We've been asked for an automatic gantry riveter, with the positioner that holds the work, by a plant that still rivets stringers to fuselage panels by hand. It has to drill, countersink, insert and upset without anyone at the panel. Expect to build three a year. The panels are 6.28 m long with a 2 mm skin, 1.5 m inside radius, and 28 mm stringers inside. Rivets are 4.8 mm with a 9 mm, 100° countersunk head. They need 71 kN to upset, and lie up to 30° either side of the crown, starting 50 mm from the panel ends. The tools must be square to the skin at every rivet, also on tapered panels that slope 3° along their length. Panel and loose tooling weigh up to 500 kg. Wider panels will follow, so cover 2.4 m across. Holes within 0.3 mm of position, please, and at least 400 mm/s along the panel.

The bay is 17 m by 9 m with 7 m clear height. The slab is flat, takes 50 t in all, and we may not dig a pit. The hall crane lifts 10 t. There's 400 V three-phase with 55 kW for us, and air at 6 bar. Count on aluminium chips and oil mist. People climb on it to change tools: access to ISO 14122, and 1,500 N on any step or deck. A raised panel must stay up if a motor, gearbox or brake fails.

We have our own plate, welding, machining, paint and electrical shops, and regular suppliers for castings, forgings, extrusions, gears, mouldings, springs and circuit boards, so choose whatever suits.

**Design reasoning**

## What 71 kN does to a machine this wide

The driver and die squeeze each rivet from opposite sides of a panel whose holder is over 4 m wide. The frame joining them must carry 71 kN around that holder without letting the tools slide off each other. Strength is easy; stiffness and alignment settle the layout.

| Choice | Taken | Alternative, at the brief's limits |
|---|---|---|
| Frame around the panel | Closed ring, 4,540 mm inside | C-frame: its upper arm would reach 2,270 + 1,200 = 3,470 mm. With the same section (I = 4.26×10⁹ mm⁴), FL³/3EI = 1.1 mm of opening, and the tool leans 0.6 mm sideways |
| What travels | The gantry, 7,100 mm | Moving the positioner through a fixed ring adds over 6 m to a 15.4 m installation; the bay is 17 m |
| Squareness to the skin | Roll the panel under vertical tools | Tilting both heads to 30° puts 71 × sin 30° = 35.5 kN on cross drives that give 18 kN peak |
| Drill and ram | Shuttle both 250 mm onto one axis | Moving the gantry between drilling and riveting puts its positioning error into every rivet |

## Ring

Both beams and both uprights are boxes of 20 mm plate. With pinned ends 5.3 m apart, FL³/48EI gives 0.25 mm at the top beam and 0.32 mm at the lower one. This opening is along the tool axis, so the rams follow it.

Away from the centre the beams also tilt. Rolling the outermost rivet upright moves it 820 × sin 30° = 410 mm sideways. There Pab(b−a)/3EIL, times each tool's height from its beam, gives about 0.1 mm between driver and die. Stiff corners should reduce that.

The ring holds about 10 t of this plate. Walls of 40 mm would take the estimated 41 t past the slab's 50 t.

The ring is only 1 m deep and nearly 6 m high, so outriggers and struts run forward. They spread the guide blocks on each side over 2,520 mm, against 600 mm under the ring alone.

## Holding and turning the panel

Four contour boards sit in a frame between two towers. The long beams swing within a 2,120 mm radius, 150 mm short of the uprights' skins. Lifts at both ends pitch the frame on trunnions. A 3° slope at the farthest rivet needs at most (5,400 + 3,090) × tan 3° = 445 mm upward, and the lifts have 500. The far tower slides up to 200 mm to absorb the change in span.

Each lift carries about 28 kN (estimate). That back-drives the screw with 28,000 × 0.032/2π × 0.9 = 128 N m. A separate 250 N m brake sits on the screw itself, beyond motor, gearbox and coupling.

## Two heads on one axis

The upper ram's reaction goes through a pad, 0.1 mm away, into the carriage, so the transfer guides bear only what closes that gap. The pad spans the whole 250 mm transfer.

The lower ram slides in two bronze bushes spanning 506 mm. With 0.03 mm play, the die 862 mm above them wanders 0.015 + 0.03 × 862/506 = 0.07 mm. Before the gantry travels, the ram drops 280 mm, leaving 100 mm under the boards where the skin is level.

The lower clamp pushes 4 kN against about 3 kN from above, so the panel's height is fixed from below while drilling.

## Axis by axis

| Axis | Needs | Has |
|---|---|---|
| Along panel | 21 t (estimate) × 0.5 m/s² = 10.5 kN | 18.2 kN rated, two rack drives |
| Across, each head | 2 t × 1 m/s² = 2 kN | 9.1 kN |
| Each lift | 28 kN | 81 kN; screw 130 kN, bearing 113 kN |
| Roll | Empty frame, whose long beams hang low: 2.1 t × 9.81 × 0.23 m = 4.7 kN m; a panel above the axis offsets part | 8.9 kN m, two drives |
| Lower ram | 71 + 4 clamp + 2 weight = 77 kN | 81 kN rated, 99 kN peak |
| Upper ram | 71 kN | 71 kN |
| Lower tool rotation | 71 + 4 = 75 kN axial, little torque | 130 kN static, 400 N m |
| Drill feed | under 1 kN, the clamps' difference | 2.7 kN |

One 30 N m servo type serves nine large drives, which keeps spares simple.

## Making three a year

At this volume patterns and dies don't pay, so the structure is cut plate, welded. Webs stand 10 mm past the skins for fillet welds. Seats for rails and blocks and the ring's joint faces carry 0.5 mm to grind off after welding.

| Pieces | Material | Process |
|---|---|---|
| Ring, towers, cradles, workpiece frame | S355 | Laser or plasma cut, braked, welded; seats ground or bored |
| Cage, decks, gates, step | S235 | Sawn tube and braked sheet, welded |
| Hoods, feeder walls and roof, covers | DC01 | Laser cut, braked |
| Contour boards | Aluminium 6061-T6 | Laser cut |
| Spindle housing, clamp plate | Aluminium 6061-T6 | Milled |
| Ram tube, trunnions, roll shafts | C45 | Turned; ram tube ground and chromed |
| Ram bushes | Phosphor bronze | Turned, honed to the tube |
| Die, driver | Tool steel O1 | Turned, hardened, ground |
| Rivet fingers | Spring steel | Cut and bent |

Guides, racks, screws, reducers, servos, spindle, cylinders, load cells, safety devices, the mobile stairs and the control enclosure are bought.

## Cables without a pit

Power and air arrive through a gliding chain in a floor trough. Two more chains serve the heads, and a ladder tray climbs the right upright. The cabinet and rivet feeder ride on the gantry, so most wiring never crosses the floor chain.

## Erection and service

Beds are levelled on screws, anchored and grouted. Trucks, lower beam and lower head follow, then towers and workpiece frame. The uprights and struts go up, and the top beam closes the ring with the upper head aboard. The heads are aligned before the top joints are reamed and dowelled. Bolted joints keep the heaviest lift near 6 t.

The lower tool is changed from a cage on its column, where a safety mat removes drive torque. Two mobile stairs with rails come with the machine: one 1,870 mm high for the cage, and one 3,080 mm high for the upper head and tower decks. They end level with the decks' toe boards, so nobody has to climb over one.

## Check against the brief

The model below still lacks the contour boards' clamps and drives, the fence and the two mobile stairs, and can't be released without them.

| Target | Verdict |
|---|---|
| Panel length, rivets 50 mm from the ends | Missed: the travel covers them, but each contour board blocks the lower tool for about 80 mm either side, which takes in the end rivets. Those are left for hand work. In place of the screws through the skin, each board must get flat powered clamps, and a drive that slides it along the frame out of the tool's way while the other three hold the skin; how far the skin then shifts is to be tested |
| Square at 30° and 3° slope | Met: roll ±72°, lifts as above |
| 2.4 m across | Met for cross travel: 3.0 m, of which ±1.3 m is clear of the level frame's long beams. Missed for square tools at a 1.5 m radius: the panel's edges need 53° of roll, which brings a long beam to 1,750 × cos 53° − 930 × sin 53° = 310 mm from the tool axis, and the upper head reaches 450 mm. Boards for such panels must hold them higher, or the head must become narrower |
| 71 kN | Met by rating, with no reserve in the upper ram, so its force at the driver is to be measured before release |
| 500 kg panel | Met on lift and roll drives; the frame's sag is to be tested |
| 400 mm/s | Met: 500 mm/s |
| Holes within 0.3 mm | To be tested |
| 17 × 9 × 7 m bay, no pit | Met: 15.4 × 7.8 × 6.1 m, on the floor |
| 50 t slab, 10 t crane | Met by estimate: 41 t, 6 t |
| 400 V, 55 kW, 6 bar | Met: the two rams draw most, 77 kN × 0.1 m/s + 71 kN × 0.15 m/s = 18 kW before losses, and cooling, vacuum and controls add 2 + 1 + 1.1 + 1.9 = 6 kW. As the drives' module could take 55 kW by itself, the control holds it to 48 kW, which makes 48 + 6 = 54 kW in all. The air cylinders work at 6 bar or less |
| Panel stays up | Met for motor, gearbox and brake; the screw itself is single |
| ISO 14122 | Missed in the cage: over its safety mat the rails reach 1,100 − 14 = 1,086 mm, so they must go up by 14 mm to give the standard's 1,100 mm. The rest is met, with the mobile stairs: rails reach 1,100 mm on the tower decks, and double gates give the stairs the 600 mm they need. Between open leaves the cage has 800 − 2 × 70 = 660 mm, and each tower deck 760 − 2 × 70 = 620 mm. A ladder beside a single gate would leave the cage 280 mm between stiles where 400 is normal, and the carriage below no room for toes |
| 1,500 N on steps and decks | To be tested |
| Chips and oil mist | To be tested: there is suction at the drill, the guides have wipers and the bearings are sealed, but the cross racks lie open and need covers if chips reach them |

Other trade-offs:
- Drill, fingers and feed track suit only the 4.8 mm rivet.
- The lower load cell is bolted solid, so its breakaway base can't release in a collision. It must be fastened by the base alone, leaving the magnet joint free.
- At full cross travel, the lower column's cap passes the level frame by 3 mm, but the cables and hoses beside it would touch. The control therefore limits travel there to ±1.3 m, which still leaves 2.6 m.
- Beyond 55° of roll, the control lowers the lifts by 400 mm and moves each head away from the beam that nears it.
- The floor trough stands 155 mm high and can trip people. For those let in, it is painted yellow, with black stripes taped on. A fence round the machine, with the console outside it and an interlocked gate on each side, must keep passers-by away. This is still missed: with 500 mm free on both sides of the gantry, the fence takes 7.8 + 2 × 0.5 = 8.8 m of the bay's 9 m, so its line, the way in to its gates, their wiring and the console's place have to be worked out.

design.py (build123d, millimetres) builds the pieces and their assembly, and ends with product, the parts list, where each made piece names the folder of its shop programs. Its other words: bodies: what moves as one, the first standing still; joins: how the copies of a body hold; joints: a tree, each at 0 in the pose drawn; stops: copies that meet at the end of a range; loops: pins that close a linkage; couples: gears, screws, belts and cables; springs: their two ends; cables: drawn only; order: each copy with the way it comes from, and how far; show: about six seconds of the product at work; stands: false if it is held, hung or bolted down; mounted: what a wall, door or bench holds; bends: pressed aside as the other moves; carries: the load of its use; yearly: how many are made in a year; spec: the ratings, loads, sizes and flows of such a product; drives: what moves each axis; tools: tool points with their payload; tolerances: datums, sizes and fits that matter, by piece. Part 1 of 9:

FILE: design.py
"""Ring-gantry riveter for aircraft fuselage panels, with its two-tower workpiece positioner."""
import math
from collections import defaultdict, namedtuple
from functools import cache
from typing import NamedTuple

from build123d import *


# Screws: clearance hole, pitch, head diameter. Those in tapped holes are set with thread-locker
SCREWS = {3: (3.4, 0.5, 5.5), 4: (4.5, 0.7, 7), 5: (5.5, 0.8, 8.5), 6: (6.6, 1, 10), 8: (9, 1.25, 13), 10: (11, 1.5, 16), 12: (13.5, 1.75, 18), 14: (15.5, 2, 21), 16: (17.5, 2, 24), 20: (22, 2.5, 30)}
CLINCH_NUTS = {4: (5.4, 7.9, 2), 5: (6.4, 8.7, 2), 6: (8.7, 11, 4)}  # shank, body, height
SET_SCREW = (6, 12)
WALL, WALL_BEND = 20, 60  # plate of the gantry's and towers' boxes, and its inner bend radius
LAND = 10  # webs stand this far past a skin, for the fillet weld
SEAT = 0.5  # ground off the seats of rails and blocks and the ring's joint faces, after welding and straightening
FLANGE = 40 - SEAT  # bolted flanges of the ring
PAD = 30  # seats of rails and struts
RAIL_PAD = PAD - SEAT
DOWEL, SMALL_DOWEL = (16, 60), (8, 24)  # ISO 2338, and a diamond pin; both in reamed holes
DIAMOND_D, DIAMOND_LAND, DIAMOND_W = 7.92, 2.2, 6  # head of the diamond pin: over its lands, their width, and across them
DIAMOND_TIGHT, DIAMOND_HOLE = 0.02, 13  # interference of its p6 shank; depth of the blind holes that keep it captive both ways
WASHER = (8.4, 16, 1.6)  # ISO 7089 M8
SLOT_PLAY = 3  # a slot under a screw's head is so much longer than wide
GROUT, JACK, JACK_OFFSET = 12, (20, 40), 60  # a bed stands on a levelling screw beside each anchor, and is then grouted
ACCESS, ACCESS_LAP = (400, 300), 30  # hand holes to the cables and screws in the ring, and how far their covers lap
SHEET, THICK_SHEET = 3, 5  # troughs, hoods and panels; panels that are tapped
GROMMET_LIP = 3

# Profile rails: rail width and height, height over the block, block width, length, flange and body, its holes along and across, their thread, the rail's screw and its counterbore
Rail = namedtuple("Rail", "w h top block_w block_l flange body along across thread screw sink")
RAIL_55 = Rail(53, 44, 70, 140, 205, 26, 98, 95, 116, 14, 14, 20)
RAIL_45 = Rail(45, 38, 60, 120, 171, 22, 84, 80, 100, 12, 12, 17)
RAIL_35 = Rail(34, 29, 48, 100, 138, 18, 68, 62, 82, 10, 8, 12)
BLOCK_CAP, BLOCK_PLAY = 16, 0.15  # end caps with wipers
RACK_W, RACK_H, RACK_HOLE, RACK_SINK = 35, 39, 21, 9  # module 4, from its back to the pitch line
PINION_D = 100  # 25 teeth
SCALE_W, READER_L, READER_H = 36, 110, 29
STOP_W, STOP_H, BUFFER_D, BUFFER_L, BUFFER_Z, BUFFER_STUD = 70, 80, 65, 57, 45, 18

# Servo and gearbox, the same on every large axis
SERVO_W, SERVO_L, SERVO_FLANGE, SERVO_PILOT, SERVO_PCD, SERVO_SHAFT, SERVO_SHAFT_L, SERVO_PLUG = 174, 290, 18, 114.3, 200, 35, 55, 215
SERVO_NM, SERVO_PEAK, SERVO_RPM = 30, 60, 3000  # the amplifiers hold the peak to what racks and reducers bear
GEAR_L, GEAR_FLANGE_D, GEAR_FLANGE, GEAR_PCD, GEAR_PILOT, GEAR_NOSE, GEAR_SHAFT, GEAR_REACH = 200, 250, 20, 220, 130, 90, 40, 136
GEAR_RATIO, GEAR_YIELD = 16, 0.95
KEY_W, KEY_H = 12, 3  # DIN 6885 key 12 x 8, standing 3 out of its shaft
INPUT_HUB_D, INPUT_HUB_L, INPUT_CLAMP = 74, 65, (25, -20)  # slit hub on a servo's shaft, and its screw
MOUNT_W, MOUNT_T, MOUNT_HOLES, NOSE_ROOM = 280, 30, 115, 150

# Ball screw 63 x 32 of the lifts and the lower ram; z runs from the housing's foot toward the motor
SCREW_D, SCREW_LEAD, SCREW_YIELD, JOURNAL_D, SCREW_END = 63, 32, 0.9, 50, 100
SCREW_PEAK, RING_TIGHT = 37, 0.02  # servo torque that bearing and coupling bear; interference of an inner ring
NUT_D, NUT_L, NUT_FLANGE_D, NUT_FLANGE, NUT_HOLES = 95, 130, 170, 22, (65, 26)
THRUST_D, THRUST_W, THRUST_PCD, THRUST_SEAT, THRUST_SPLIT = 140, 54, 113, 10, 80
HOUSING_L, HOUSING_BORE, HOUSING_NECK, HOUSING_PCD, HOUSING_ROOM = 250, 90, 50, 215, 180
LOCK_NUT_D, LOCK_NUT_L, COUPLING_D, COUPLING_Z, COUPLING_HUB, COUPLING_CLAMP = 75, 25, 110, (55, 150), 34, 38

# Track. x runs across the gantry, y along the rails; the tools stand on x = y = 0
TRACK_X, TRACK_Y, BED_L = 2650, -1800, 5400
X_RANGE, X_SPEED = (-4700, 2400), 500
SOLE_X, SOLE_T, BAR_X, BAR_T = (-420, 240), 20, (-230, 130), 30  # from the rail, outward; the beds stand on the floor, not in a pit
SOLE_TOP = GROUT + SOLE_T
BED_TOP = SOLE_TOP + BAR_T - SEAT
X_RACK, X_SCALE = -226, 105  # pitch line and scale, from the rail
BED_SCREWS, BED_PITCH, ANCHORS, ANCHOR_PITCH, ANCHOR_X = 15, 360, 6, 1000, (-275, 190)
GUARD_LEG, GUARD_T = 80, 8
PEDESTAL_X, PEDESTAL_W, PEDESTAL_H, PEDESTAL_FOOT, PEDESTAL_TOP, PEDESTAL_T = 1830, 130, 465, 230, 40, 12
REAR_PEDESTAL_X = 1750
X_BUFFER_D, X_BUFFER_L, X_BUFFER_Z = 200, 150, 300
FLOOR_CHAIN_X, FLOOR_CHAIN_W, FLOOR_CHAIN_END, FLOOR_TROUGH_Y, FLOOR_TROUGH_H = -1650, 260, -1500, (-7400, 2050), 135  # the trough stands on the floor, not in a trench
TROUGH_PORT, TROUGH_PORT_AT = (280, 60, 20), (-1280, 65)  # in both sides, where the cables leave the chain
FLOOR_BOX, FLOOR_BOX_AT = (260, 200, 120), (-2020, -1280)
CHAIN_H, CHAIN_CHEEK, CHAIN_PITCH, CHAIN_BAR = 80, 14, 125, 8
CHAIN_END_L, CHAIN_END_T, CHAIN_END_LAP, CHAIN_DRIVER_T = 120, 5, 35, 8  # end brackets, and the plates that they are screwed to

# Trucks and outriggers
X_BLOCKS = (-2220, -300, 300)
TRUCK_Z, TRUCK_T, TRUCK_W, TRUCK_Y, X_DRIVE_Y = BED_TOP + RAIL_55.top - SEAT, 40, 400, (-2350, 930), 770
OUTRIGGER_W, OUTRIGGER_H, OUTRIGGER_WALL, OUTRIGGER_NOSE = 250, 350, 12, -2110
OUTRIGGER_PLATE_H, STRUT_PAD_W, STRUT_PAD_Y = 450, 340, (-2100, -1420)
ROOT_Y, ROOT_Z, ROOT_PAD = (-2080, -960), (205, 505), 25  # seat of a platform

# Ring: lower beam
RING_D, RING_X, RING_IN = 1000, 3000, 2270
BEAM_Z, DECK_Z, HAUNCH_X, HAUNCH_Z, STUB_Z = TRUCK_Z + TRUCK_T, 720, 1980, 1010, 1040
LOWER_RIBS, RIB_T = (-TRACK_X, -1500, -500, 500, 1500, TRACK_X), 12
FOOT_X, FLANGE_Y, FLANGE_BOLT_Y, FLANGE_BOLTS = (2220, 3050), 565, 535, 6
STRIKER_W, STRIKER_L, STRIKER_FACE = 120, 320, X_BUFFER_D + 20  # bar; reach over its plate; width of that plate
BEAM_PORT, LEAD_HOLE = (220, 260), 24  # cable holes in end plates and ribs, and behind a unit for its plug
WEB_OPENING, WEB_HOLE, TROUGH_BRACKETS = (1680, 480, 80), (-2560, 945, 50), (5, 585, 475)  # x, z, size; count, pitch, middle
REAR_ACCESS, END_ACCESS, UPRIGHT_ACCESS = [(-2600, 820), (-1900, 510), (-1000, 510), (0, 510), (1000, 510), (2600, 820)], (190, 420), [(2600, 1500), (2600, 3080)]

# Cross axes of both heads
Y_RANGE, Y_SPEED, Y_RAIL_L, Y_SCREWS, Y_PITCH, Y_BLOCK = 1500, 330, 3800, 9, 460, 300
Y_PAD = (-45, 116)  # from the rail, outward; its outer edge is the rack's pitch line
LOWER_RAIL, UPPER_RAIL, LOWER_DOG = 350, 280, -200
CARRIAGE_T = 50
LOWER_CHAIN_Y, LOWER_CHAIN_Z, LOWER_CHAIN_X, Y_CHAIN_W, LOWER_TROUGH_X = -650, 325, (-230, 1380), 220, (-1450, 2150)
SCANNER_X, SCANNER_Z, LUBRICATORS, LUBRICATOR_Z = 1990, 245, (-1850, -2350), 620
FLOOR_CHAIN_Z, FLOOR_CHAIN_BEND, FLOOR_CHAIN_R = 300, -4750, 180

# Lower head
LOWER_Z = DECK_Z + RAIL_PAD + RAIL_45.top - SEAT  # underside of its carriage
COLUMN_Z = LOWER_Z + CARRIAGE_T
COLUMN_SIDE, COLUMN_Y, COLUMN_CAP_T = [(450, COLUMN_Z), (335, 1600), (235, 2860)], 270, 40
CARRIAGE_X, CAGE_TONGUE, DRIVE_TONGUE, CARRIAGE_HOLE = 470, (-530, 370, -800), (170, 680), 300
RAM_RANGE, RAM_DECK_Z, RAM_SCREW_L = (-280, 27), 2150, 680  # at the top the die stays 1 short of the stack, should a rivet be missing
RAM_D, RAM_Z, RAM_BORE, RAM_PCD = 180, (2640, 3500), 90, 140
RAM_PLAY, RAM_COLLAR_D, WIPER_H = 0.06, 215, 10  # the tube's hard chrome takes up half of the play
SLEEVE_D, SLEEVE_BORE, SLEEVE_FLANGE_D, SLEEVE_PCD, SLEEVE_FOOT, BUSH_D, BUSH_L = 230, 190, 280, 256, 2700, 200, 80
SPOT_FACE, GREASE_GROOVE, GREASE_HOLE, RAM_PUMP = 2, (184, 6), 4.5, (-280, 1300)  # cap and deck are bored and faced in line after welding
RAM_PILOT, ANVIL_PILOT, PILOT_H, PILOT_PLAY, PLATE_PLAY = 110, 63, 5, 0.04, 0.14  # each face of the lower tool's stack has a pilot and a diamond pin; play in a turned seat and in a plate's milled bore
COLUMN_COVER = (400, 800, 2370)  # width, height, middle
ROD_D, ROD_Y, ROD_BUSH = 50, 205, (80, 190, 116, 18, 98)  # torque rod; its bush: body, length, flange, flange thickness, holes
HOOD_X, HOOD_Y, HOOD_H, HOOD_FOOT = 190, (-170, 280), 285, 40
HOOD_PORT, HOOD_PORT_DROP = 15, 30  # for the upper bush's grease line, under its fitting
C_D, C_H, C_FOOT_D, C_PCD, C_TABLE_D = 240, 235, 290, 266, 180
CELL_H, CELL_PCD, ANVIL_D, ANVIL_TOP, ANVIL_PCD = 45, 156, 136, 3880, 108
TOOL_D, TOOL_SHANK, TOOL_SHOULDER, TOOL_STEM, TOOL_SEAT = 20, 19.97, 28, 18, 22  # die and driver: socket, and their sizes
DIE_TIP, DIE_D, DIE_NECK, LOWER_CLAMP, CLAMP_CAN, CLAMP_BORE, LOWER_FOOT_D, LOWER_FOOT_TIP = 4070, (22, 14), (4030, 4045), 10, (80, 55), 72, (30, 24), 4080  # stems and tips
PISTON_T, CAN_WEB = 6, 4  # each of the lower clamp's two pistons, and the wall over it
POST_W, CAGE_X, CAGE_Y, CAGE_DECK_Z, CAGE_TOE, CAGE_SLOTS = 40, (-480, 320), (-740, -310), 1720, 150, (40, 230)
GUARD_RAILS, MAT_T, MAT_LEAD, CAGE_STOP_Z = (600, 1085), 14, (200, -380), 2560  # rails over a deck, to ISO 14122-3
GATE_X, GATE_PIVOT, GATE_SWING, GATE_STOP, HINGE_D, HINGE_H = (-340, -26), (-23, 27), 90, (80, 12, 40), 18, 100  # from the hinge post; gates open inward, and their two leaves close to 120 apart on the cage, 80 on the towers
STILE_W = 30  # tube of the rails
JUNCTION_BOX, JUNCTION_AT = (380, 180, 520), (80, 1410)

# Towers: y = 0 is a tower's face, +y looks toward the frame
FRAME_Y, AXIS_Z, PITCH_SPAN, PIVOT_Y = -1550, 3420, 10800, 350
LIFT_RANGE, ROLL_RANGE, PITCH_RANGE, SLIDE_RANGE = (-1500, 500), (-72, 72), (-11, 11), (0, 200)
TOWER_W, TOWER_TOP, TOWER_FOOT_D, TOWER_TOP_D, TOWER_FACE_T = 900, 4500, 1500, 560, 30
TOWER_BED_X, TOWER_BED_Y, TOWER_BASE_X, TOWER_BASE_Y = 800, (-1850, 550), 680, (-1700, 250)
TOWER_RAIL_X, TOWER_BLOCKS, TOWER_RAIL_L, TOWER_RAIL_Y = 590, (-1550, 100), 2200, -650
TOWER_SLOT, TOWER_RIBS, TAIL_Z, LIFT_SCREW_Y = (200, 2130, 4460), (900,), 1930, -140
BRAKE_D, BRAKE_H, BRAKE_PCD, BRAKE_STUB, TOWER_STOP = 200, 85, 175, 110, (-200, 1300)  # second brake, on the screw's tail; stop button
TOWER_WINDOWS = [(-760, 600, 620, 520), (-640, 1420, 560, 640), (-490, 2700, 420, 900), (-370, 3850, 280, 640)]  # y, z, width, height
LIFT_RAIL_X, LIFT_RAIL_Z, LIFT_RAIL_L, LIFT_BLOCKS, LIFT_PAD_W = 350, 2880, 3120, (2960, 3780), 90
CRADLE_Z, CRADLE_T, CRADLE_NOSE, CRADLE_SEAT_Z, CHEEK_T, FORK_Z, LIFT_DOG = (2820, 3900), 40, 660, 3340, 30, 3720, (200, 3350)
PILLOW_X, PILLOW_W, PILLOW_L, PILLOW_HOLES, PILLOW_FOOT, TRUNNION_D, TRUNNION_FLANGE, TRUNNION_PCD = 400, 72, 266, 210, 30, 70, (160, 25), 120
# Roll unit: the origin lies where the pitch and roll axes cross
ROLL_W, ROLL_H, ROLL_T, ROLL_FACE, ROLL_BACK, ROLL_LID_T = 630, 430, 40, 250, -110, 15
RING_BEARING, RING_SPLIT, RING_SEAT, RING_PCD = (210, 380, 40), 294, 5, (240, 350)  # bolted crossed roller bearing
REDUCER_PILOT, REDUCER_FLANGE, REDUCER_PCD, REDUCER_L, REDUCER_HUB_PCD, REDUCER_RATIO, REDUCER_YIELD = 300, (370, 40), 335, 120, 150, 185, 0.8
ROLL_SHIM = 1
DISC_D, DISC_T, DISC_Y, DISC_PCD, DISC_ANGLES = 560, 40, 350, 480, (50, 75, 105, 130, 230, 255, 285, 310)
WING_X, WING_Y, WING_Z, WING_TOE, WING_BRACE_Z, WING_BRACKETS = (470, 1330), (-900, -100), 2950, 130, 2250, (-780, -220)  # service decks of the far tower; they are reached by a mobile stair

# Workpiece frame: its origin lies on the roll axis, midway between the towers
LONG_X, LONG_Z, LONG_HALF, LONG_KINK, LONG_END_Z, LONG_CHAMFER, LONG_T = (1750, 2050), (-540, 110), 4620, 3780, -180, 160, 8
LONG_HOLES, LONG_VENT, HAND_HOLE = (780, 1890, 3010, 3580), (3200, -215), (4390, -165, 200, 120)
CORNER_X, CORNER_Z, CORNER_T, CORNER_BOLT_Z = (1690, 2110), (-250, 185), 30, (-215, 152)
END_X, END_H, END_D, END_NOSE, END_CHAMFER_X, END_T, END_COVER = 2070, 250, 340, 180, 1680, 10, (100, 130)
BOARD_Y, BOARD_T, BOARD_FOOT, BOARD_END, BOARD_DEPTH = (-3100, -850, 850, 3100), 20, (118, 220), 1880, 200
SKIN_R, SKIN_CROWN, SKIN_T, SKIN_ANGLE, SKIN_HALF = 1500, 680, 2, 35, 3140
STRINGERS, STRINGER_H, STRINGER_W = [0.85 + 7.5 * k for k in range(-4, 5)], 28, 34  # degrees from the crown; their rivets lie 0.85 to the left
RIVET_D, RIVET_HEAD, RIVET_AT = 4.8, 9, (-3500, -15)  # the next rivet: along the rails, and degrees from the crown
RIVET_HOLE, RIVET_TUBE, RIVET_WAY = RIVET_D + 0.1, 14, 10  # drill; feed tubes, outside and bore
SEAT_LEG, SEAT_T, SEAT_L = 120, 12, 130

# Ring: uprights, struts and top beam
TOP_Z, TOP_D, TOP_SIDE, TOP_RIBS = 5100, 800, [(2860, 5300), (2570, 5780)], (-2200, -1320, -440, 440, 1320, 2200)
UPRIGHT_KNEE, UPRIGHT_HEAD, HEAD_FLANGE_X, UPRIGHT_RIBS = 4240, (2180, 2860), (2120, 2880), (1900, 2660, 3420, 4180)
FLANGE_PITCH, GUSSET_H, LUG_X, LUG_Z = 135, 150, 2130, 5690
STRUT_W, STRUT_T, STRUT_FOOT, STRUT_HEAD, STRUT_CREASE, STRUT_PAD_Z = 200, 12, (-2050, -1480), (3480, 4280), (-900, 4040), (3400, 4340)
STRUT_VENTS, STRUT_HOLE, HEAVY_WASHER = (2340, 3760), 24, (17, 40, 6)  # wide holes under DIN 7349 washers take up the scatter of the weldments
STOP_BUTTON_Z, LAMP, LAMP_Z, WARNING_AT = 1110, (110, 1100, 45), 2000, (-380, 3300)
GRAB_X, GRAB_Z, GRAB_D, GRAB_REACH, GRAB_BEND = -2340, (1300, 2150), 25, 110, 60
SHELF_X, SHELF_Y, SHELF_Z, SIGN_TOP, TOP_CHAIN_Y = 1240, -800, 5560, 6010, -680  # the chain passes in front of the top flange
SHELF_END = 780  # of its floor: the chain's bend comes no nearer than 820
TRAY_Y, TRAY_START, TRAY_TOP, TRAY_END, TRAY_BEND, TRAY_OUT, TRAY_H, TRAY_T, TRAY_PITCH = (-370, -110), -300, 6070, 700, 600, 140, 80, 5, 300
TRAY_POSTS, TRAY_LUGS, TRAY_CAMERAS = (280, 2080), (1620, 3120, 4920), (2750, 4330)

UPPER_X, UPPER_Y = 650, (-427, 400, 627)
HEAD_X, HEAD_Y, HEAD_FOOT, HEAD_T, HEAD_BACK_T = (-475, 425), (-260, 250 - 3 * SEAT), 4260, 25, 40  # inside of the frame
TRANSFER, TRANSFER_X, TRANSFER_Z, TRANSFER_T, TRANSFER_RAILS, TRANSFER_BLOCKS, TRANSFER_RAIL_L = 250, (-200, 400), (4435, 4865), 30 - 2 * SEAT, (4520, 4780), (-102, 270), 800
SLIDE_T = 25 - 2 * SEAT  # transfer plate and drill slide are ground on both faces
TRANSFER_RESERVE = 5  # of the cylinder's stroke at each end, so that the end stops alone place the tools
AIR_W, AIR_DEAD, AIR_HOLES, AIR_BORE, AIR_ROD, AIR_NECK, TRANSFER_AIR_Z = 75.5, 49, 28.25, 63, 16, 8, 4905  # ISO 21287 compact cylinder 63
FEED, FEED_BLOCKS, FEED_AT, FEED_SCREW_D, FEED_LEAD, FEED_JOURNAL, FEED_TAIL = 110, (4640, 4785), (-130, 50), 25, 5, 19, 4400
SLIDE_X, SLIDE_Z, FEED_STOP_AT, QUILL_H, QUILL_Y, QUILL_FIXTURE = (-70, 100), (4470, 4840), (68, 4590), 90, -85, [(-150, -60), (82, -60), (-150, 0), (82, 30)]
BRACKET_W, BRACKET_Z, BRACKET_BORE, SMALL_SERVO, SMALL_SERVO_NM = 110, (4650, 4740), 57, (80, 160, 70, 90), 2.4  # servo: flange, length, pilot, holes
SPINDLE_D, SPINDLE_Z, SPINDLE_FLANGE, HSK_D, DRILL_TIP, DRILL_L = 120, (4335, 4760), (160, 15, 140), 30, 4195, 10
PRESS_W, PRESS_Z, PRESS_STROKE, PRESS_ROD, PRESS_LUGS, PRESS_HOLES = 180, (4410, 4940), 150, 60, (260, 400, 25), (108, 160)
THRUST_PAD_W, THRUST_GAP, FEED_STOP_D, DAMPER_THREAD = 160, 0.1, 20, (20, 1.5)
DRIVER_TIP, DRIVER_CELL, DRIVER_CELL_D, FINGER_BLOCK_Z, FINGER_BLOCK, FINGER_PINS, FINGER_PIN_L, FINGER_LIFT = 4235, (4339, 4379), 84, 4278, (84, 28, 35), 32, 40, 12
FINGER_T, FINGER_W, FINGER_FREE, LIP_Z, LIP_REACH, LIP_NOTCH, LIP_LEAD_IN = 0.6, 10, 4, DRIVER_TIP - 5, 6, (2.2, 3.1), (2.6, 2.9)  # notch and lead-in: half width at the lip's edge, and depth along the lip
INJECTOR_X, INJECTOR_W, SPACER_T, TRACK_T, TRACK_SLOT, RIVET_INLETS = (5.5, 195), 76, 2, 5, (RIVET_D + 0.4, 96), (55, 77)  # x from the waiting ram's axis
INJECTOR_STROKE, INJECTOR_AIR, YOKE_T, PUSHER_L, PUSHER_T = 80, (125, 46, 17), 10, 20, 2
UPPER_CLAMP, CLAMP_Z, CLAMP_T, CLAMP_SHAFTS, CLAMP_SHAFT_D, CLAMP_BUSH, FOOT_H, FOOT_D = 50, 4160, 20, (150, 175), 25, (40, 112, 62, 8, 51), 50, 50
CLAMP_BAR, CLAMP_CAP, FOOT_PORT_H, CHIP_THREAD, MIST_THREAD = 5, (50, 4), 14, (14, 1), (6, 1)
SENSORS_AT, HEAD_CAMERA_AT, HEAD_WINDOW, CABLE_PORT = (70, 85), (-300, -170), (520, 340, 4560), (340, -170)
CHEEK_PORT, CHEEK_PORT_AT, COVER_PORT, COVER_PORT_Z = (160, 46, 22), (-60, 4390), (370, 70, 30), 4850
IO_BOARD, IO_BOARD_AT, IO_STANDOFF = (120, 80, 1.6), (-165, 4780), 10
TOP_CHAIN_Z, TOP_CHAIN_X, TOP_CHAIN_W = 5040, (250, 1570), 200

# Platforms: the origin lies on the floor under the middle of their seat, +x outward
PLATFORM_Z, PLATFORM_SKIRT, PLATFORM_T, ARM_W, ARM_Y = 440, 130, 4, 100, (-400, 0, 400)
SHORT_DECK, LONG_DECK, STEP_X, STEP_Y, STEP_Z = (760, -600, 570), (1450, -960, 600), 220, -900, 225  # reach, and both ends
FEEDER_X, FEEDER_Y, FEEDER_TOP, FEEDER_WINDOW, FEEDER_RACK_Y, FEEDER_FLOOR_T, FEEDER_LIP = (200, 620), (-180, 480), 1960, (1460, 1860), 200, 8, 28
CASSETTE, CASSETTE_PITCH, CASSETTE_Z, VACUUM_AT, VACUUM_D, VACUUM_H = (140, 56, 377), (190, 76), 1125, (110, -180), 150, 660
RUNNER_T, RUNNER_H, RUNNER_Y, DOCK_D, DOCK_L, DOCK_BORE = 2, 16, -157, 30, 30, 16  # a cassette slides on a runner until its spigot enters the dock on its tube
HATCH, HATCH_Z = (350, 320), (925, 1255, 1690)  # in the feeder's back
DECK_SCANNER, UNDER_SCANNER = (705, 378), (440, 200, 190)  # on both skirts of the long deck, and under the short one
CABINET_X, CABINET_W, CABINET_Y, CABINET_TOP, PLINTH_H, DOOR_T = (780, 1380), 1440, -200, 2500, 60, 20
COOLER, COOLER_X, COOLER_Z, BEACON_AT = (440, 760, 260), 1130, (1210, 2040), (1020, 380)
CABINET_ENTRY, FEEDER_ENTRY, AIR_UNIT, AIR_UNIT_Z, COOLER_LEAD = (260, 300, 30), 72, (130, 240, 110), 1200, -200
GEAR_PLATE, GEAR_ROWS = (1300, 1800, 1500), (2050, 1400, 950, 700)  # mounting plate of the cabinet and its rows of gear
GEAR_PLATE_HOLE = 11  # wide holes under washers take up the scatter of the enclosure's bosses

# Operator's console, on the floor behind the right rail
CONSOLE_AT, CONSOLE, CONSOLE_SLOPE, CONSOLE_SCREEN, CONSOLE_KEYS_Z = (2790, 5500), (710, 500, 1320), (440, 930), (220, 1130, 320, 240), 850

UP, DOWN, LEFT, RIGHT, FRONT, BACK = (0, 0, 1), (0, 0, -1), (-1, 0, 0), (1, 0, 0), (0, -1, 0), (0, 1, 0)
BOTH = (-1, 1)
HERE, ABOUT_TURN, OVER = Location(), Rot(0, 0, 180), Rot(0, 180, 0)
TO_RIGHT, TO_BACK = Rot(0, 90, 0), Rot(-90, 0, 0)  # these lay +z along +x, and along +y
STANDING = (Align.CENTER, Align.CENTER, Align.MIN)
HANGING = (Align.CENTER, Align.CENTER, Align.MAX)
CUT = Mode.SUBTRACT


def level(z=0):
    """Sketch plane (x, y), facing up."""
    return Plane.XY.offset(z)


def front(y=0):
    """Sketch plane (x, z), facing -y."""
    return Plane.XZ.offset(-y)


def side(x=0):
    """Sketch plane (y, z), facing +x."""
    return Plane.YZ.offset(x)


def row(count, pitch, middle=0):
    return [middle + (k - (count - 1) / 2) * pitch for k in range(count)]


def grid(us, vs):
    return [(u, v) for u in us for v in vs]


def corners(u, v):
    return grid((-u, u), (-v, v))


def polar(radius, angle, centre=(0, 0)):
    return centre[0] + radius * math.cos(math.radians(angle)), centre[1] + radius * math.sin(math.radians(angle))


def circle_of(count, diameter, start=0):
    return [polar(diameter / 2, start + 360 * k / count) for k in range(count)]


def mirrored(half):
    """The right half of an outline, followed by its mirror image."""
    return [*half, *[(-u, v) for u, v in reversed(half)]]


def along(a, b, v):
    """u of the line a-b at the height v."""
    return a[0] + (b[0] - a[0]) * (v - a[1]) / (b[1] - a[1])


def shifted(points, by):
    """An open polyline moved to its left."""
    ways = [(Vector(*b) - Vector(*a)).normalized() for a, b in zip(points, points[1:])]
    lefts = [Vector(-w.Y, w.X) for w in (ways[0], *ways, ways[-1])]
    moved = [Vector(*p) + (a + b) * (by / (1 + a.dot(b))) for p, a, b in zip(points, lefts, lefts[1:])]
    return [(p.X, p.Y) for p in moved]


def outline(plane, points, radius=0):
    with BuildSketch(plane) as sketch:
        Polygon(*points, align=None)
        if radius:
            fillet(sketch.vertices(), radius)
    return sketch.sketch


def rect(plane, u0, u1, v0, v1, radius=0):
    return outline(plane, [(u0, v0), (u1, v0), (u1, v1), (u0, v1)], radius)


def pads(plane, width, height, spots=((0, 0),), radius=0):
    with BuildSketch(plane) as sketch:
        with Locations(*spots):
            RectangleRounded(width, height, radius) if radius else Rectangle(width, height)
    return sketch.sketch


def discs(plane, diameter, spots=((0, 0),)):
    with BuildSketch(plane) as sketch:
        with Locations(*spots):
            Circle(diameter / 2)
    return sketch.sketch


def octagon(plane, width, corner):
    with BuildSketch(plane) as sketch:
        Rectangle(width, width)
        chamfer(sketch.vertices(), corner)
    return sketch.sketch


def hollow(plane, width, height, wall):
    """Section of a cold-formed hollow bar."""
    with BuildSketch(plane) as sketch:
        RectangleRounded(width, height, 2 * wall)
        RectangleRounded(width - 2 * wall, height - 2 * wall, wall, mode=CUT)
    return sketch.sketch


def folded(plane, points, thickness, radius):
    """Section of a braked sheet: one face follows the points, the metal lies on their left."""
    inner = shifted(points, thickness)
    with BuildSketch(plane) as sketch:
        Polygon(*points, *reversed(inner), align=None)
        for a, b, c, twin in zip(points, points[1:], points[2:], inner[1:]):
            turns_left = (b[0] - a[0]) * (c[1] - b[1]) > (b[1] - a[1]) * (c[0] - b[0])
            for corner, outside in ((b, turns_left), (twin, not turns_left)):
                fillet(sketch.vertices().sort_by_distance((*corner, 0))[0], radius + thickness * outside)
    return sketch.sketch


def turned(*points):
    """Half section (diameter, z) of a round piece."""
    return outline(Plane.XZ, [(d / 2, z) for d, z in points])


class Bolts(NamedTuple):
    """A screwed joint. Each seat lies on the joint face, its z toward the screw's head."""
    seats: list
    d: int
    grip: float
    length: int

    def at(self, *places):
        return self._replace(seats=[place * seat for place in places for seat in self.seats])

    def through(self, grip, length):
        return self._replace(grip=grip, length=length)

    def behind(self, thickness):
        """The far face of a sheet under the joint, where its nuts sit."""
        return self._replace(seats=[seat * Pos(0, 0, -thickness) for seat in self.seats], grip=thickness)


def bolts(plane, spots, d, grip, length, way=1):
    return Bolts([plane.location * Pos(*spot) * (HERE if way > 0 else OVER) for spot in spots], d, grip, length)


def clear(joint, sunk=0):
    """Clearance holes, with a counterbore if the heads are sunk."""
    hole, _, head = SCREWS[joint.d]
    with Locations(*joint.seats):
        Cylinder(hole / 2, joint.grip, align=STANDING, mode=CUT)
        if sunk:
            with Locations((0, 0, joint.grip)):
                Cylinder(math.ceil(head + 1.5) / 2, sunk, align=STANDING, mode=CUT)


def slot_holes(joint, angle=0):
    """Clearance slots along a long row of screws."""
    hole = SCREWS[joint.d][0]
    with BuildSketch(*joint.seats) as sketch:
        SlotOverall(hole + SLOT_PLAY, hole, rotation=angle)
    extrude(sketch.sketch, joint.grip, mode=CUT)


def tap(joint, through=0):
    """Tapped holes: through a wall of that thickness, or blind, two pitches past the screw's tip."""
    pitch = SCREWS[joint.d][1]
    deep = through or math.ceil(joint.length - joint.grip + 2 * pitch)
    with Locations(*joint.seats):
        Cylinder(joint.d / 2, deep, align=HANGING, mode=CUT)
        if not through:
            Cylinder((joint.d - pitch) / 2, deep + 3 * pitch, align=HANGING, mode=CUT)


def clinch_holes(joint, thickness):
    with Locations(*joint.seats):
        Cylinder(CLINCH_NUTS[joint.d][0] / 2, thickness, align=HANGING, mode=CUT)


def fixture_holes(plane, spots, depth):
    """For the M8 screws that hold a plate on the mill."""
    extrude(discs(plane, SCREWS[8][0], spots), depth, mode=CUT)


def dowels(plane, spots, size=DOWEL, above=0):
    """Half in each piece, unless the length above the joint face is given."""
    return bolts(plane, spots, size[0], above or size[1] / 2, size[1])


def ream(pins, deep):
    """Up from the joint face, or down if deep is negative."""
    with Locations(*pins.seats):
        Cylinder(pins.d / 2, abs(deep), align=STANDING if deep > 0 else HANGING, mode=CUT)


ACCESS_BOLTS = bolts(level(), corners(*[(size + ACCESS_LAP) / 2 for size in ACCESS]), 8, SHEET, 16)


def access_holes(*places):
    for place in places:
        extrude(pads(Plane(place), *ACCESS, radius=60), -WALL, mode=CUT)
    tap(ACCESS_BOLTS.at(*places), WALL)


def thread(male, d, pitch, start, end):
    return {"male": male, "d": d, "pitch": pitch, "from": list(start), "to": list(end)}


def tapped(joint, deep):
    return [thread(False, joint.d, SCREWS[joint.d][1], seat.position, (seat * Pos(0, 0, -deep)).position) for seat in joint.seats]


@cache
def make_screw(d, length):
    """ISO 4762 socket cap screw."""
    with BuildPart() as screw:
        Cylinder(SCREWS[d][2] / 2, d, align=STANDING)
        Cylinder(d / 2, length, align=HANGING)
        with BuildSketch(level(d)):
            RegularPolygon(0.42 * d, 6, major_radius=False)
        extrude(amount=-0.55 * d, mode=CUT)
    return screw.part


def set_screw(d, length):
    with BuildPart() as screw:
        Cylinder(d / 2, length, align=HANGING)
        chamfer(screw.edges().sort_by(Axis.Z)[0], 0.6)
        with BuildSketch():
            RegularPolygon(d / 4, 6, major_radius=False)
        extrude(amount=-0.75 * d, mode=CUT)
    return screw.part


@cache
def make_set_screw():
    return set_screw(*SET_SCREW)


@cache
def make_levelling_screw():
    return set_screw(*JACK)


def dowel(d, length):
    with BuildPart() as pin:
        Cylinder(d / 2, length, align=STANDING)
        chamfer(pin.edges().filter_by(GeomType.CIRCLE), 0.1 * d)
    return pin.part


@cache
def make_dowel_16x60():
    return dowel(*DOWEL)


@cache
def make_diamond_pin():
    """Beside a pilot it only clocks: its lands bear along y, and along x the hole may be 0.13 off."""
    (d, length), land = SMALL_DOWEL, DIAMOND_LAND / 2
    reach = math.sqrt(DIAMOND_D ** 2 / 4 - land ** 2)
    with BuildPart() as pin:
        add(dowel(d + DIAMOND_TIGHT, length))
        with BuildSketch(level(length), mode=Mode.PRIVATE) as head:
            Polygon(*mirrored([(land, -d), (land, -reach), (DIAMOND_W / 2, 0), (land, reach), (land, d)]), align=None)
            Circle(DIAMOND_D / 2, mode=Mode.INTERSECT)
        with BuildSketch(level(length)):
            Circle(d)
            add(head.sketch_local, mode=CUT)
        extrude(amount=-length / 2, mode=CUT)
    return pin.part


def washer(bore, outside, thick):
    with BuildPart() as ring:
        extrude(discs(level(), outside), thick)
        Hole(bore / 2)
    return ring.part


@cache
def make_heavy_washer():
    return washer(*HEAVY_WASHER)


@cache
def make_washer_m8():
    return washer(*WASHER)


def cover_plate(width, height, joint):
    with BuildPart() as plate:
        extrude(pads(level(), width, height, radius=12), joint.grip)
        clear(joint)
    return plate.part


@cache
def make_access_cover():
    return cover_plate(*[size + 2 * ACCESS_LAP for size in ACCESS], ACCESS_BOLTS)


@cache
def make_nut_m8():
    """With a nylon insert."""
    with BuildPart() as nut:
        with BuildSketch():
            RegularPolygon(6.5, 6, major_radius=False)
        extrude(amount=6.8)
        extrude(discs(level(), 12.2), 9.2)
        Hole(4)
    return nut.part


def clinch_nut(d):
    shank, body, height = CLINCH_NUTS[d]
    with BuildPart() as nut:
        extrude(discs(level(), body), height)
        extrude(discs(level(), shank), -0.9)
        Hole(d / 2)
    return nut.part


@cache
def make_clinch_nut_m4():
    return clinch_nut(4)


@cache
def make_clinch_nut_m5():
    return clinch_nut(5)


@cache
def make_clinch_nut_m6():
    return clinch_nut(6)


def grommet(width, height, radius, thickness):
    """Lines an opening in a wall that lies under z = 0."""
    with BuildPart() as ring:
        for z, more, deep in ((GROMMET_LIP, GROMMET_LIP, GROMMET_LIP), (0, 0, thickness), (-thickness, GROMMET_LIP / 3, GROMMET_LIP)):
            extrude(pads(level(z), width + 2 * more, height + 2 * more, radius=radius + more), -deep)
        extrude(pads(level(), width - 2 * GROMMET_LIP, height - 2 * GROMMET_LIP, radius=radius - GROMMET_LIP), thickness + GROMMET_LIP, both=True, mode=CUT)
    return ring.part


def round_grommet(hole):
    bore, lip = hole - 2 * GROMMET_LIP, GROMMET_LIP
    with BuildPart() as ring:
        revolve(turned((bore, lip), (hole + 2 * lip, lip), (hole + 2 * lip, 0), (hole, 0), (hole, -SHEET), (hole + 2, -SHEET), (hole + 2, -SHEET - lip), (bore, -SHEET - lip)), Axis.Z)
    return ring.part


# ---- Guides, racks, scales and stops


def rail_bolts(size, count, pitch):
    """Rails and racks are drawn with every third or fourth screw"""
    return bolts(level(), grid(row(count, pitch), [0]), size.screw, size.h - size.sink, {14: 45, 12: 40, 8: 30}[size.screw])


def block_bolts(size, grip, length):
    return bolts(level(size.top), corners(size.along / 2, size.across / 2), size.thread, grip, length)


CARRIAGE_BOLTS, STRIP_W = block_bolts(RAIL_45, CARRIAGE_T - SEAT, 65), RAIL_45.block_w + 10


def rack_bolts(count, pitch):
    return bolts(level(), grid(row(count, pitch), [-RACK_HOLE]), 8, RACK_H - RACK_SINK, 45)


def scale_bolts(count, pitch):
    return bolts(level(), grid(row(count, pitch), [0]), 8, 15, 30)


def reader_bolts(grip):
    return bolts(level(), grid((-40, 40), [0]), 6, grip, grip + 10)


def rail_section(size, play=0):
    w, waist, h = size.w / 2 + play, 0.37 * size.w + play, size.h
    return outline(side(), mirrored([(w, 0), (w, 0.45 * h), (waist, 0.58 * h), (waist, 0.68 * h), (w, 0.8 * h), (w, h + play)]))


def rail(size, length, joint):
    with BuildPart() as bar:
        extrude(rail_section(size), length / 2, both=True)
        clear(joint, size.sink)
    return bar.part


def block(size):
    with BuildPart() as carriage:
        extrude(pads(level(0.16 * size.top), size.block_l, size.body), 0.8 * size.top)
        extrude(pads(level(size.top), size.block_l - 2 * BLOCK_CAP, size.block_w), -size.flange)
        extrude(rail_section(size, BLOCK_PLAY), size.block_l, both=True, mode=CUT)
        tap(block_bolts(size, 0, 0), size.flange)
    return carriage.part


def rack(length, joint):
    with BuildPart() as bar:
        extrude(rect(level(), -length / 2, length / 2, -RACK_W, 0), RACK_H)
        clear(joint, RACK_SINK)
    return bar.part


def linear_scale(length, height, joint):
    with BuildPart() as housing:
        extrude(pads(level(), length, SCALE_W), height)
        clear(joint, height - joint.grip)
    return housing.part


@cache
def make_block_55():
    return block(RAIL_55)


@cache
def make_block_45():
    return block(RAIL_45)


@cache
def make_block_35():
    return block(RAIL_35)


@cache
def make_read_head():
    with BuildPart() as head:
        extrude(pads(level(), READER_L, SCALE_W - 6, radius=4), -READER_H)
        tap(reader_bolts(0), 15)
    return head.part


@cache
def make_stop_block():
    """x = 0 is where its buffer is met."""
    with BuildPart() as part:
        extrude(rect(level(), -BUFFER_L - STOP_W, -BUFFER_L, -STOP_W / 2, STOP_W / 2), STOP_H)
        tap(bolts(side(-BUFFER_L), [(0, BUFFER_Z)], 12, 0, BUFFER_STUD))
    return part.part


@cache
def make_stop_dog():
    with BuildPart() as part:
        extrude(pads(level(), STOP_W, STOP_W), STOP_H)
    return part.part


@cache
def make_buffer():
    with BuildPart() as part:
        extrude(discs(side(), BUFFER_D, [(0, BUFFER_Z)]), -BUFFER_L)
        extrude(discs(side(-BUFFER_L), 12, [(0, BUFFER_Z)]), -BUFFER_STUD)
    return part.part


# ---- Servo, gearbox and pinion: the mounting face lies on z = 0, the shaft points down

SERVO_BOLTS = bolts(level(), circle_of(4, SERVO_PCD, 45), 12, SERVO_FLANGE, 40)
GEAR_BOLTS = bolts(level(), circle_of(4, GEAR_PCD), 12, GEAR_FLANGE, 40)
MOUNT_BOLTS = bolts(level(), corners(MOUNT_HOLES, MOUNT_HOLES), 12, MOUNT_T, 55)
INPUT_BOLT = bolts(front(1), [INPUT_CLAMP], 6, 11, 25)


def keyed(plane, play=0, diameter=GEAR_SHAFT):
    with BuildSketch(plane) as sketch:
        Circle(diameter / 2)
        Rectangle(diameter / 2 + KEY_H + play, KEY_W, align=(Align.MAX, Align.CENTER))
    return sketch.sketch


def input_hub(length):
    with BuildPart() as hub:
        extrude(discs(level(-5), INPUT_HUB_D), -INPUT_HUB_L)
        extrude(discs(level(-5), 28), -length)
        extrude(keyed(level(), 0.3, SERVO_SHAFT), -SERVO_SHAFT_L - 2, mode=CUT)
        extrude(rect(front(1), 0, INPUT_HUB_D, -SERVO_SHAFT_L, 0), 2, mode=CUT)
        clear(INPUT_BOLT, 30)
        tap(INPUT_BOLT, 17)
    return hub.part


@cache
def make_servo_case():
    with BuildPart() as case:
        extrude(octagon(level(), SERVO_W, 6), SERVO_FLANGE)
        extrude(octagon(level(), SERVO_W, 50), SERVO_L - 40)
        extrude(discs(level(), 120), SERVO_L)  # cap over brake and encoder
        extrude(discs(level(), SERVO_PILOT), -3)
        extrude(discs(front(), 44, [(0, SERVO_PLUG)]), -SERVO_W / 2 - 30)  # keyed socket
        revolve(turned((0, -3), (SERVO_SHAFT + 0.1, -3), (SERVO_SHAFT + 0.1, 30), (101, 30), (101, 190), (SERVO_SHAFT + 0.1, 190), (SERVO_SHAFT + 0.1, 240), (0, 240)), Axis.Z, mode=CUT)
        clear(SERVO_BOLTS)
    return case.part


@cache
def make_servo_rotor():
    with BuildPart() as rotor:
        extrude(discs(level(-SERVO_SHAFT_L), SERVO_SHAFT), SERVO_SHAFT_L + 239)
        extrude(discs(level(30.1), 100), 159.8)
        extrude(keyed(level(-SERVO_SHAFT_L), 0, SERVO_SHAFT), SERVO_SHAFT_L - 8)
    return rotor.part


@cache
def make_gearbox_case():
    with BuildPart() as case:
        revolve(turned((0, -GEAR_NOSE), (GEAR_PILOT - 2, -GEAR_NOSE), (GEAR_PILOT - 0.04, -GEAR_NOSE + 1), (GEAR_PILOT - 0.04, 0), (GEAR_FLANGE_D, 0), (GEAR_FLANGE_D, GEAR_FLANGE), (160, GEAR_FLANGE), (160, GEAR_L), (0, GEAR_L)), Axis.Z)
        extrude(octagon(level(GEAR_L), SERVO_W + 6, 6), -45)
        revolve(turned((0, -GEAR_NOSE), (55.1, -GEAR_NOSE), (55.1, 10), (121, 10), (121, 81), (INPUT_HUB_D + 0.1, 81), (INPUT_HUB_D + 0.1, GEAR_L - 4), (SERVO_PILOT + 0.04, GEAR_L - 4), (SERVO_PILOT + 0.04, GEAR_L), (0, GEAR_L)), Axis.Z, mode=CUT)
        clear(GEAR_BOLTS)
        clear(INPUT_BOLT.at(Pos(0, 0, GEAR_L)), SERVO_W)
        tap(SERVO_BOLTS.at(Pos(0, 0, GEAR_L)), 30)
    return case.part


@cache
def make_gearbox_carrier():
    with BuildPart() as carrier:
        extrude(discs(level(10.1), 120), 70.8)
        extrude(discs(level(-GEAR_NOSE), 55), GEAR_NOSE + 11)
        extrude(keyed(level(-GEAR_REACH)), GEAR_REACH - GEAR_NOSE)
    return carrier.part


@cache
def make_gearbox_sun():
    return input_hub(GEAR_L - 86.5)


@cache
def make_pinion():
    """0.04 tight on its shaft."""
    with BuildPart() as pinion:
        extrude(discs(level(-GEAR_REACH), PINION_D - 1), RACK_H)
        extrude(discs(level(-GEAR_REACH), 70), GEAR_REACH - GEAR_NOSE - 1)
        extrude(keyed(level(-GEAR_REACH), 0.3, GEAR_SHAFT - 0.04), GEAR_REACH, mode=CUT)
    return pinion.part


@cache
def make_gearbox_mount():
    """Slides in its clearance holes to set the mesh."""
    with BuildPart() as plate:
        extrude(pads(level(), MOUNT_W, MOUNT_W, radius=15), MOUNT_T)
        Hole(GEAR_PILOT / 2)
        fixture_holes(level(), corners(MOUNT_HOLES / 2, MOUNT_HOLES), MOUNT_T)
        clear(MOUNT_BOLTS)
        tap(GEAR_BOLTS.at(Pos(0, 0, MOUNT_T)), MOUNT_T)
    return plate.part


# ---- Ball screw drive

THRUST_FOOT = THRUST_SEAT - THRUST_W
THRUST_BOLTS = bolts(level(THRUST_SEAT), circle_of(6, THRUST_PCD), 10, THRUST_W, 70, -1)
HOUSING_BOLTS = bolts(level(), circle_of(4, HOUSING_PCD, 45), 16, 50, 75, -1)
NUT_BOLTS = bolts(level(), corners(*NUT_HOLES), 12, NUT_FLANGE, 45, -1)


def race(inside, split, outside, z0, z1, outer):
    """Half section of one ring of a sealed bearing, with the track that keeps the two together."""
    middle, track = (z0 + z1) / 2, min((z1 - z0) / 5, 4)
    d = split + 0.1 * outer
    return turned((outside if outer else inside, z0), (d, z0), (d, middle - track), (d + track, middle), (d, middle + track), (d, z1), (outside if outer else inside, z1))


def ball_screw(length, tail):
    with BuildPart() as screw:
        extrude(discs(level(THRUST_FOOT), SCREW_D), -length)
        extrude(discs(level(THRUST_FOOT - length - tail), JOURNAL_D), tail + length + THRUST_W + LOCK_NUT_L)
        extrude(keyed(level(THRUST_SEAT + LOCK_NUT_L)), SCREW_END - THRUST_SEAT - LOCK_NUT_L)
    return screw.part


@cache
def make_ball_nut():
    with BuildPart() as nut:
        extrude(discs(level(), NUT_FLANGE_D), -NUT_FLANGE)
        extrude(discs(level(), NUT_D - 0.04), NUT_L)
        Hole(SCREW_D / 2 + 0.05)
        clear(NUT_BOLTS)
    return nut.part


@cache
def make_thrust_outer_ring():
    with BuildPart() as ring:
        revolve(race(JOURNAL_D, THRUST_SPLIT, THRUST_D, THRUST_FOOT, THRUST_SEAT, True), Axis.Z)
        clear(THRUST_BOLTS)
    return ring.part


@cache
def make_thrust_inner_ring():
    with BuildPart() as ring:
        revolve(race(JOURNAL_D - RING_TIGHT, THRUST_SPLIT, THRUST_D, THRUST_FOOT, THRUST_SEAT, False), Axis.Z)
    return ring.part


@cache
def make_lock_nut():
    with BuildPart() as nut:
        extrude(discs(level(THRUST_SEAT), LOCK_NUT_D), LOCK_NUT_L)
        Hole(JOURNAL_D / 2)
        extrude(pads(level(THRUST_SEAT + LOCK_NUT_L), 7, 7, circle_of(4, LOCK_NUT_D)), -10, mode=CUT)
    return nut.part


COUPLING_SCREWS = [(COUPLING_CLAMP, COUPLING_Z[0] + COUPLING_HUB / 2), (COUPLING_CLAMP, COUPLING_Z[1] - COUPLING_HUB / 2)]
COUPLING_BOLTS = bolts(front(1), COUPLING_SCREWS, 10, 16, 35)


@cache
def make_coupling():
    with BuildPart() as part:
        extrude(discs(level(COUPLING_Z[0]), COUPLING_D - 16), COUPLING_Z[1] - COUPLING_Z[0])
        extrude(discs(level(COUPLING_Z[0]), COUPLING_D), COUPLING_HUB)
        extrude(discs(level(COUPLING_Z[1]), COUPLING_D), -COUPLING_HUB)
        extrude(keyed(level(), 0.3), HOUSING_L, mode=CUT)
        extrude(pads(front(1), COUPLING_D / 2, COUPLING_HUB + 8, [(COUPLING_D / 4, z) for _, z in COUPLING_SCREWS]), 2, mode=CUT)  # slits
        clear(COUPLING_BOLTS, 40)
        tap(COUPLING_BOLTS, 22)
    return part.part


@cache
def make_thrust_housing():
    with BuildPart() as housing:
        revolve(turned((THRUST_D + 2, 0), (GEAR_FLANGE_D - 2, 0), (GEAR_FLANGE_D, 1), (GEAR_FLANGE_D, HOUSING_L - 1), (GEAR_FLANGE_D - 2, HOUSING_L), (GEAR_PILOT + 2, HOUSING_L), (GEAR_PILOT, HOUSING_L - 1),
                       (GEAR_PILOT, HOUSING_NECK), (HOUSING_BORE, HOUSING_NECK), (HOUSING_BORE, THRUST_SEAT), (THRUST_D, THRUST_SEAT), (THRUST_D, 1)), Axis.Z)
        tap(THRUST_BOLTS)
        tap(HOUSING_BOLTS)
        tap(GEAR_BOLTS.at(Pos(0, 0, HOUSING_L)))
        extrude(discs(front(), 22, COUPLING_SCREWS), GEAR_FLANGE_D, mode=CUT)  # to the coupling's clamp screws
    return housing.part


# ---- Track: a bed's origin lies on the floor under its rail, +x outward

ALONG_Y = Rot(0, 0, 90)
X_RAIL_AT, X_RACK_AT, X_SCALE_AT = (Pos(x, 0, BED_TOP) * ALONG_Y for x in (0, X_RACK, X_SCALE))
GUARD_BOLTS = bolts(level(SOLE_TOP), grid([SOLE_X[0] + GUARD_LEG / 2], row(4, BED_L / 4)), 12, GUARD_T, 25)
BED_ANCHORS = grid(ANCHOR_X, row(ANCHORS, ANCHOR_PITCH))

X_RAIL_BOLTS, X_RACK_BOLTS, X_SCALE_BOLTS = rail_bolts(RAIL_55, 2 * BED_SCREWS, BED_PITCH), rack_bolts(2 * BED_SCREWS, BED_PITCH), scale_bolts(8, BED_L / 4)
TROUGH_L = (FLOOR_TROUGH_Y[1] - FLOOR_TROUGH_Y[0]) / 3
TROUGHS, TROUGH_HALF = row(3, TROUGH_L, sum(FLOOR_TROUGH_Y) / 2), FLOOR_CHAIN_W / 2 + 10
SLEEPERS, SLEEPER_ANCHORS = row(2, 1900), grid(row(2, FLOOR_CHAIN_W + 100), [0])
FLOOR_END_AT = Pos(0, FLOOR_CHAIN_END - TROUGHS[1], TROUGH_PORT_AT[1])
FLOOR_END_BOLTS = bolts(side(TROUGH_HALF - SHEET), corners(40, 18), 6, SHEET, 8)
PEDESTAL_ANCHORS = grid((-PEDESTAL_W / 2 - 35, PEDESTAL_W / 2 + 35), (-PEDESTAL_FOOT + 20, -20))


def jacks(anchors):
    return [(x, y + JACK_OFFSET) for x, y in anchors]


def sole_plate(plan, anchors):
    with BuildPart() as plate:
        extrude(rect(level(GROUT), *plan), SOLE_T)
        extrude(discs(level(GROUT), 26, anchors), SOLE_T, mode=CUT)
        tap(bolts(level(SOLE_TOP), jacks(anchors), JACK[0], 0, 0), SOLE_T)
    return plate.part


def grout(plan, anchors):
    with BuildPart() as layer:
        extrude(rect(level(), *plan), GROUT)
        extrude(discs(level(), JACK[0], anchors + jacks(anchors)), GROUT, mode=CUT)
    return layer.part


BED_PLAN = (*SOLE_X, -BED_L / 2, BED_L / 2)


@cache
def make_bed_sole():
    with BuildPart() as plate:
        add(sole_plate(BED_PLAN, BED_ANCHORS))
        tap(GUARD_BOLTS, SOLE_T)
    return plate.part


@cache
def make_bed_grout():
    return grout(BED_PLAN, BED_ANCHORS)


@cache
def make_bed_bar():
    with BuildPart() as bar:
        extrude(rect(front(BED_L / 2), *BAR_X, SOLE_TOP, BED_TOP), BED_L)
        tap(rail_bolts(RAIL_55, BED_SCREWS, BED_PITCH).at(X_RAIL_AT), BAR_T)
        tap(rack_bolts(BED_SCREWS, BED_PITCH).at(X_RACK_AT))
        tap(scale_bolts(4, BED_L / 4).at(X_SCALE_AT))
    return bar.part


def angle(plane, u, v, leg, wall):
    return outline(plane, [(u, v), (u + leg, v), (u + leg, v + wall), (u + wall, v + wall), (u + wall, v + leg), (u, v + leg)])


@cache
def make_rack_guard():
    with BuildPart() as bar:
        extrude(angle(front(BED_L / 2 - 2), SOLE_X[0], SOLE_TOP, GUARD_LEG, GUARD_T), BED_L - 4)
        clear(GUARD_BOLTS)
    return bar.part


def floor_anchor(grip):
    """Its 170 in the concrete are left off"""
    with BuildPart() as anchor:
        extrude(discs(level(), 20), grip + 27)
        extrude(discs(level(grip), 44), 4)
        with BuildSketch(level(grip + 4)):
            RegularPolygon(15, 6, major_radius=False)
        extrude(amount=18)
    return anchor.part


@cache
def make_anchor():
    return floor_anchor(SOLE_T)


@cache
def make_bed_anchor():
    return floor_anchor(SOLE_TOP)


@cache
def make_x_rail():
    return rail(RAIL_55, 2 * BED_L, X_RAIL_BOLTS)


@cache
def make_x_rack():
    return rack(2 * BED_L, X_RACK_BOLTS)


@cache
def make_x_scale():
    return linear_scale(2 * BED_L, RAIL_55.top - SEAT - READER_H - 1, X_SCALE_BOLTS)


@cache
def make_pedestal_foot():
    """The pedestal's face lies on y = 0 and looks toward +y."""
    with BuildPart() as plate:
        extrude(rect(level(), -PEDESTAL_W / 2 - 70, PEDESTAL_W / 2 + 70, -PEDESTAL_FOOT - 40, 20, 15), SOLE_T)
        extrude(discs(level(), 26, PEDESTAL_ANCHORS), SOLE_T, mode=CUT)
    return plate.part


@cache
def make_pedestal_face():
    with BuildPart() as plate:
        extrude(rect(front(), -PEDESTAL_W / 2, PEDESTAL_W / 2, SOLE_T, PEDESTAL_H), WALL)
        tap(bolts(front(), [(0, X_BUFFER_Z)], 16, 0, WALL, -1), WALL)
    return plate.part


PEDESTAL_SLOPE = [(-WALL - PEDESTAL_TOP, PEDESTAL_H), (-WALL - PEDESTAL_FOOT, SOLE_T)]


@cache
def make_pedestal_cheek():
    with BuildPart() as plate:
        extrude(outline(side(), [(-WALL, SOLE_T), (-WALL, PEDESTAL_H), *PEDESTAL_SLOPE]), PEDESTAL_T / 2, both=True)
    return plate.part


@cache
def make_pedestal_back():
    with BuildPart() as plate:
        extrude(folded(side(), [(along(*PEDESTAL_SLOPE, z), z) for z in (PEDESTAL_H - 6, SOLE_T + 6)], PEDESTAL_T, 0), PEDESTAL_W / 2 - PEDESTAL_T, both=True)
    return plate.part


@cache
def make_x_buffer():
    with BuildPart() as part:
        extrude(discs(front(), X_BUFFER_D, [(0, X_BUFFER_Z)]), -X_BUFFER_L)
        fillet(part.edges().sort_by(Axis.Y)[-1], 30)
        extrude(discs(front(), 16, [(0, X_BUFFER_Z)]), WALL)
    return part.part


@cache
def make_floor_trough():
    """Its sides guide the upper run, which glides on the lower one and, past the chain's fixed end, on the trough's floor."""
    with BuildPart() as trough:
        extrude(folded(front(), mirrored([(-TROUGH_HALF, SOLE_T + FLOOR_TROUGH_H), (-TROUGH_HALF, SOLE_T)]), SHEET, 4), TROUGH_L / 2, both=True)
    return trough.part
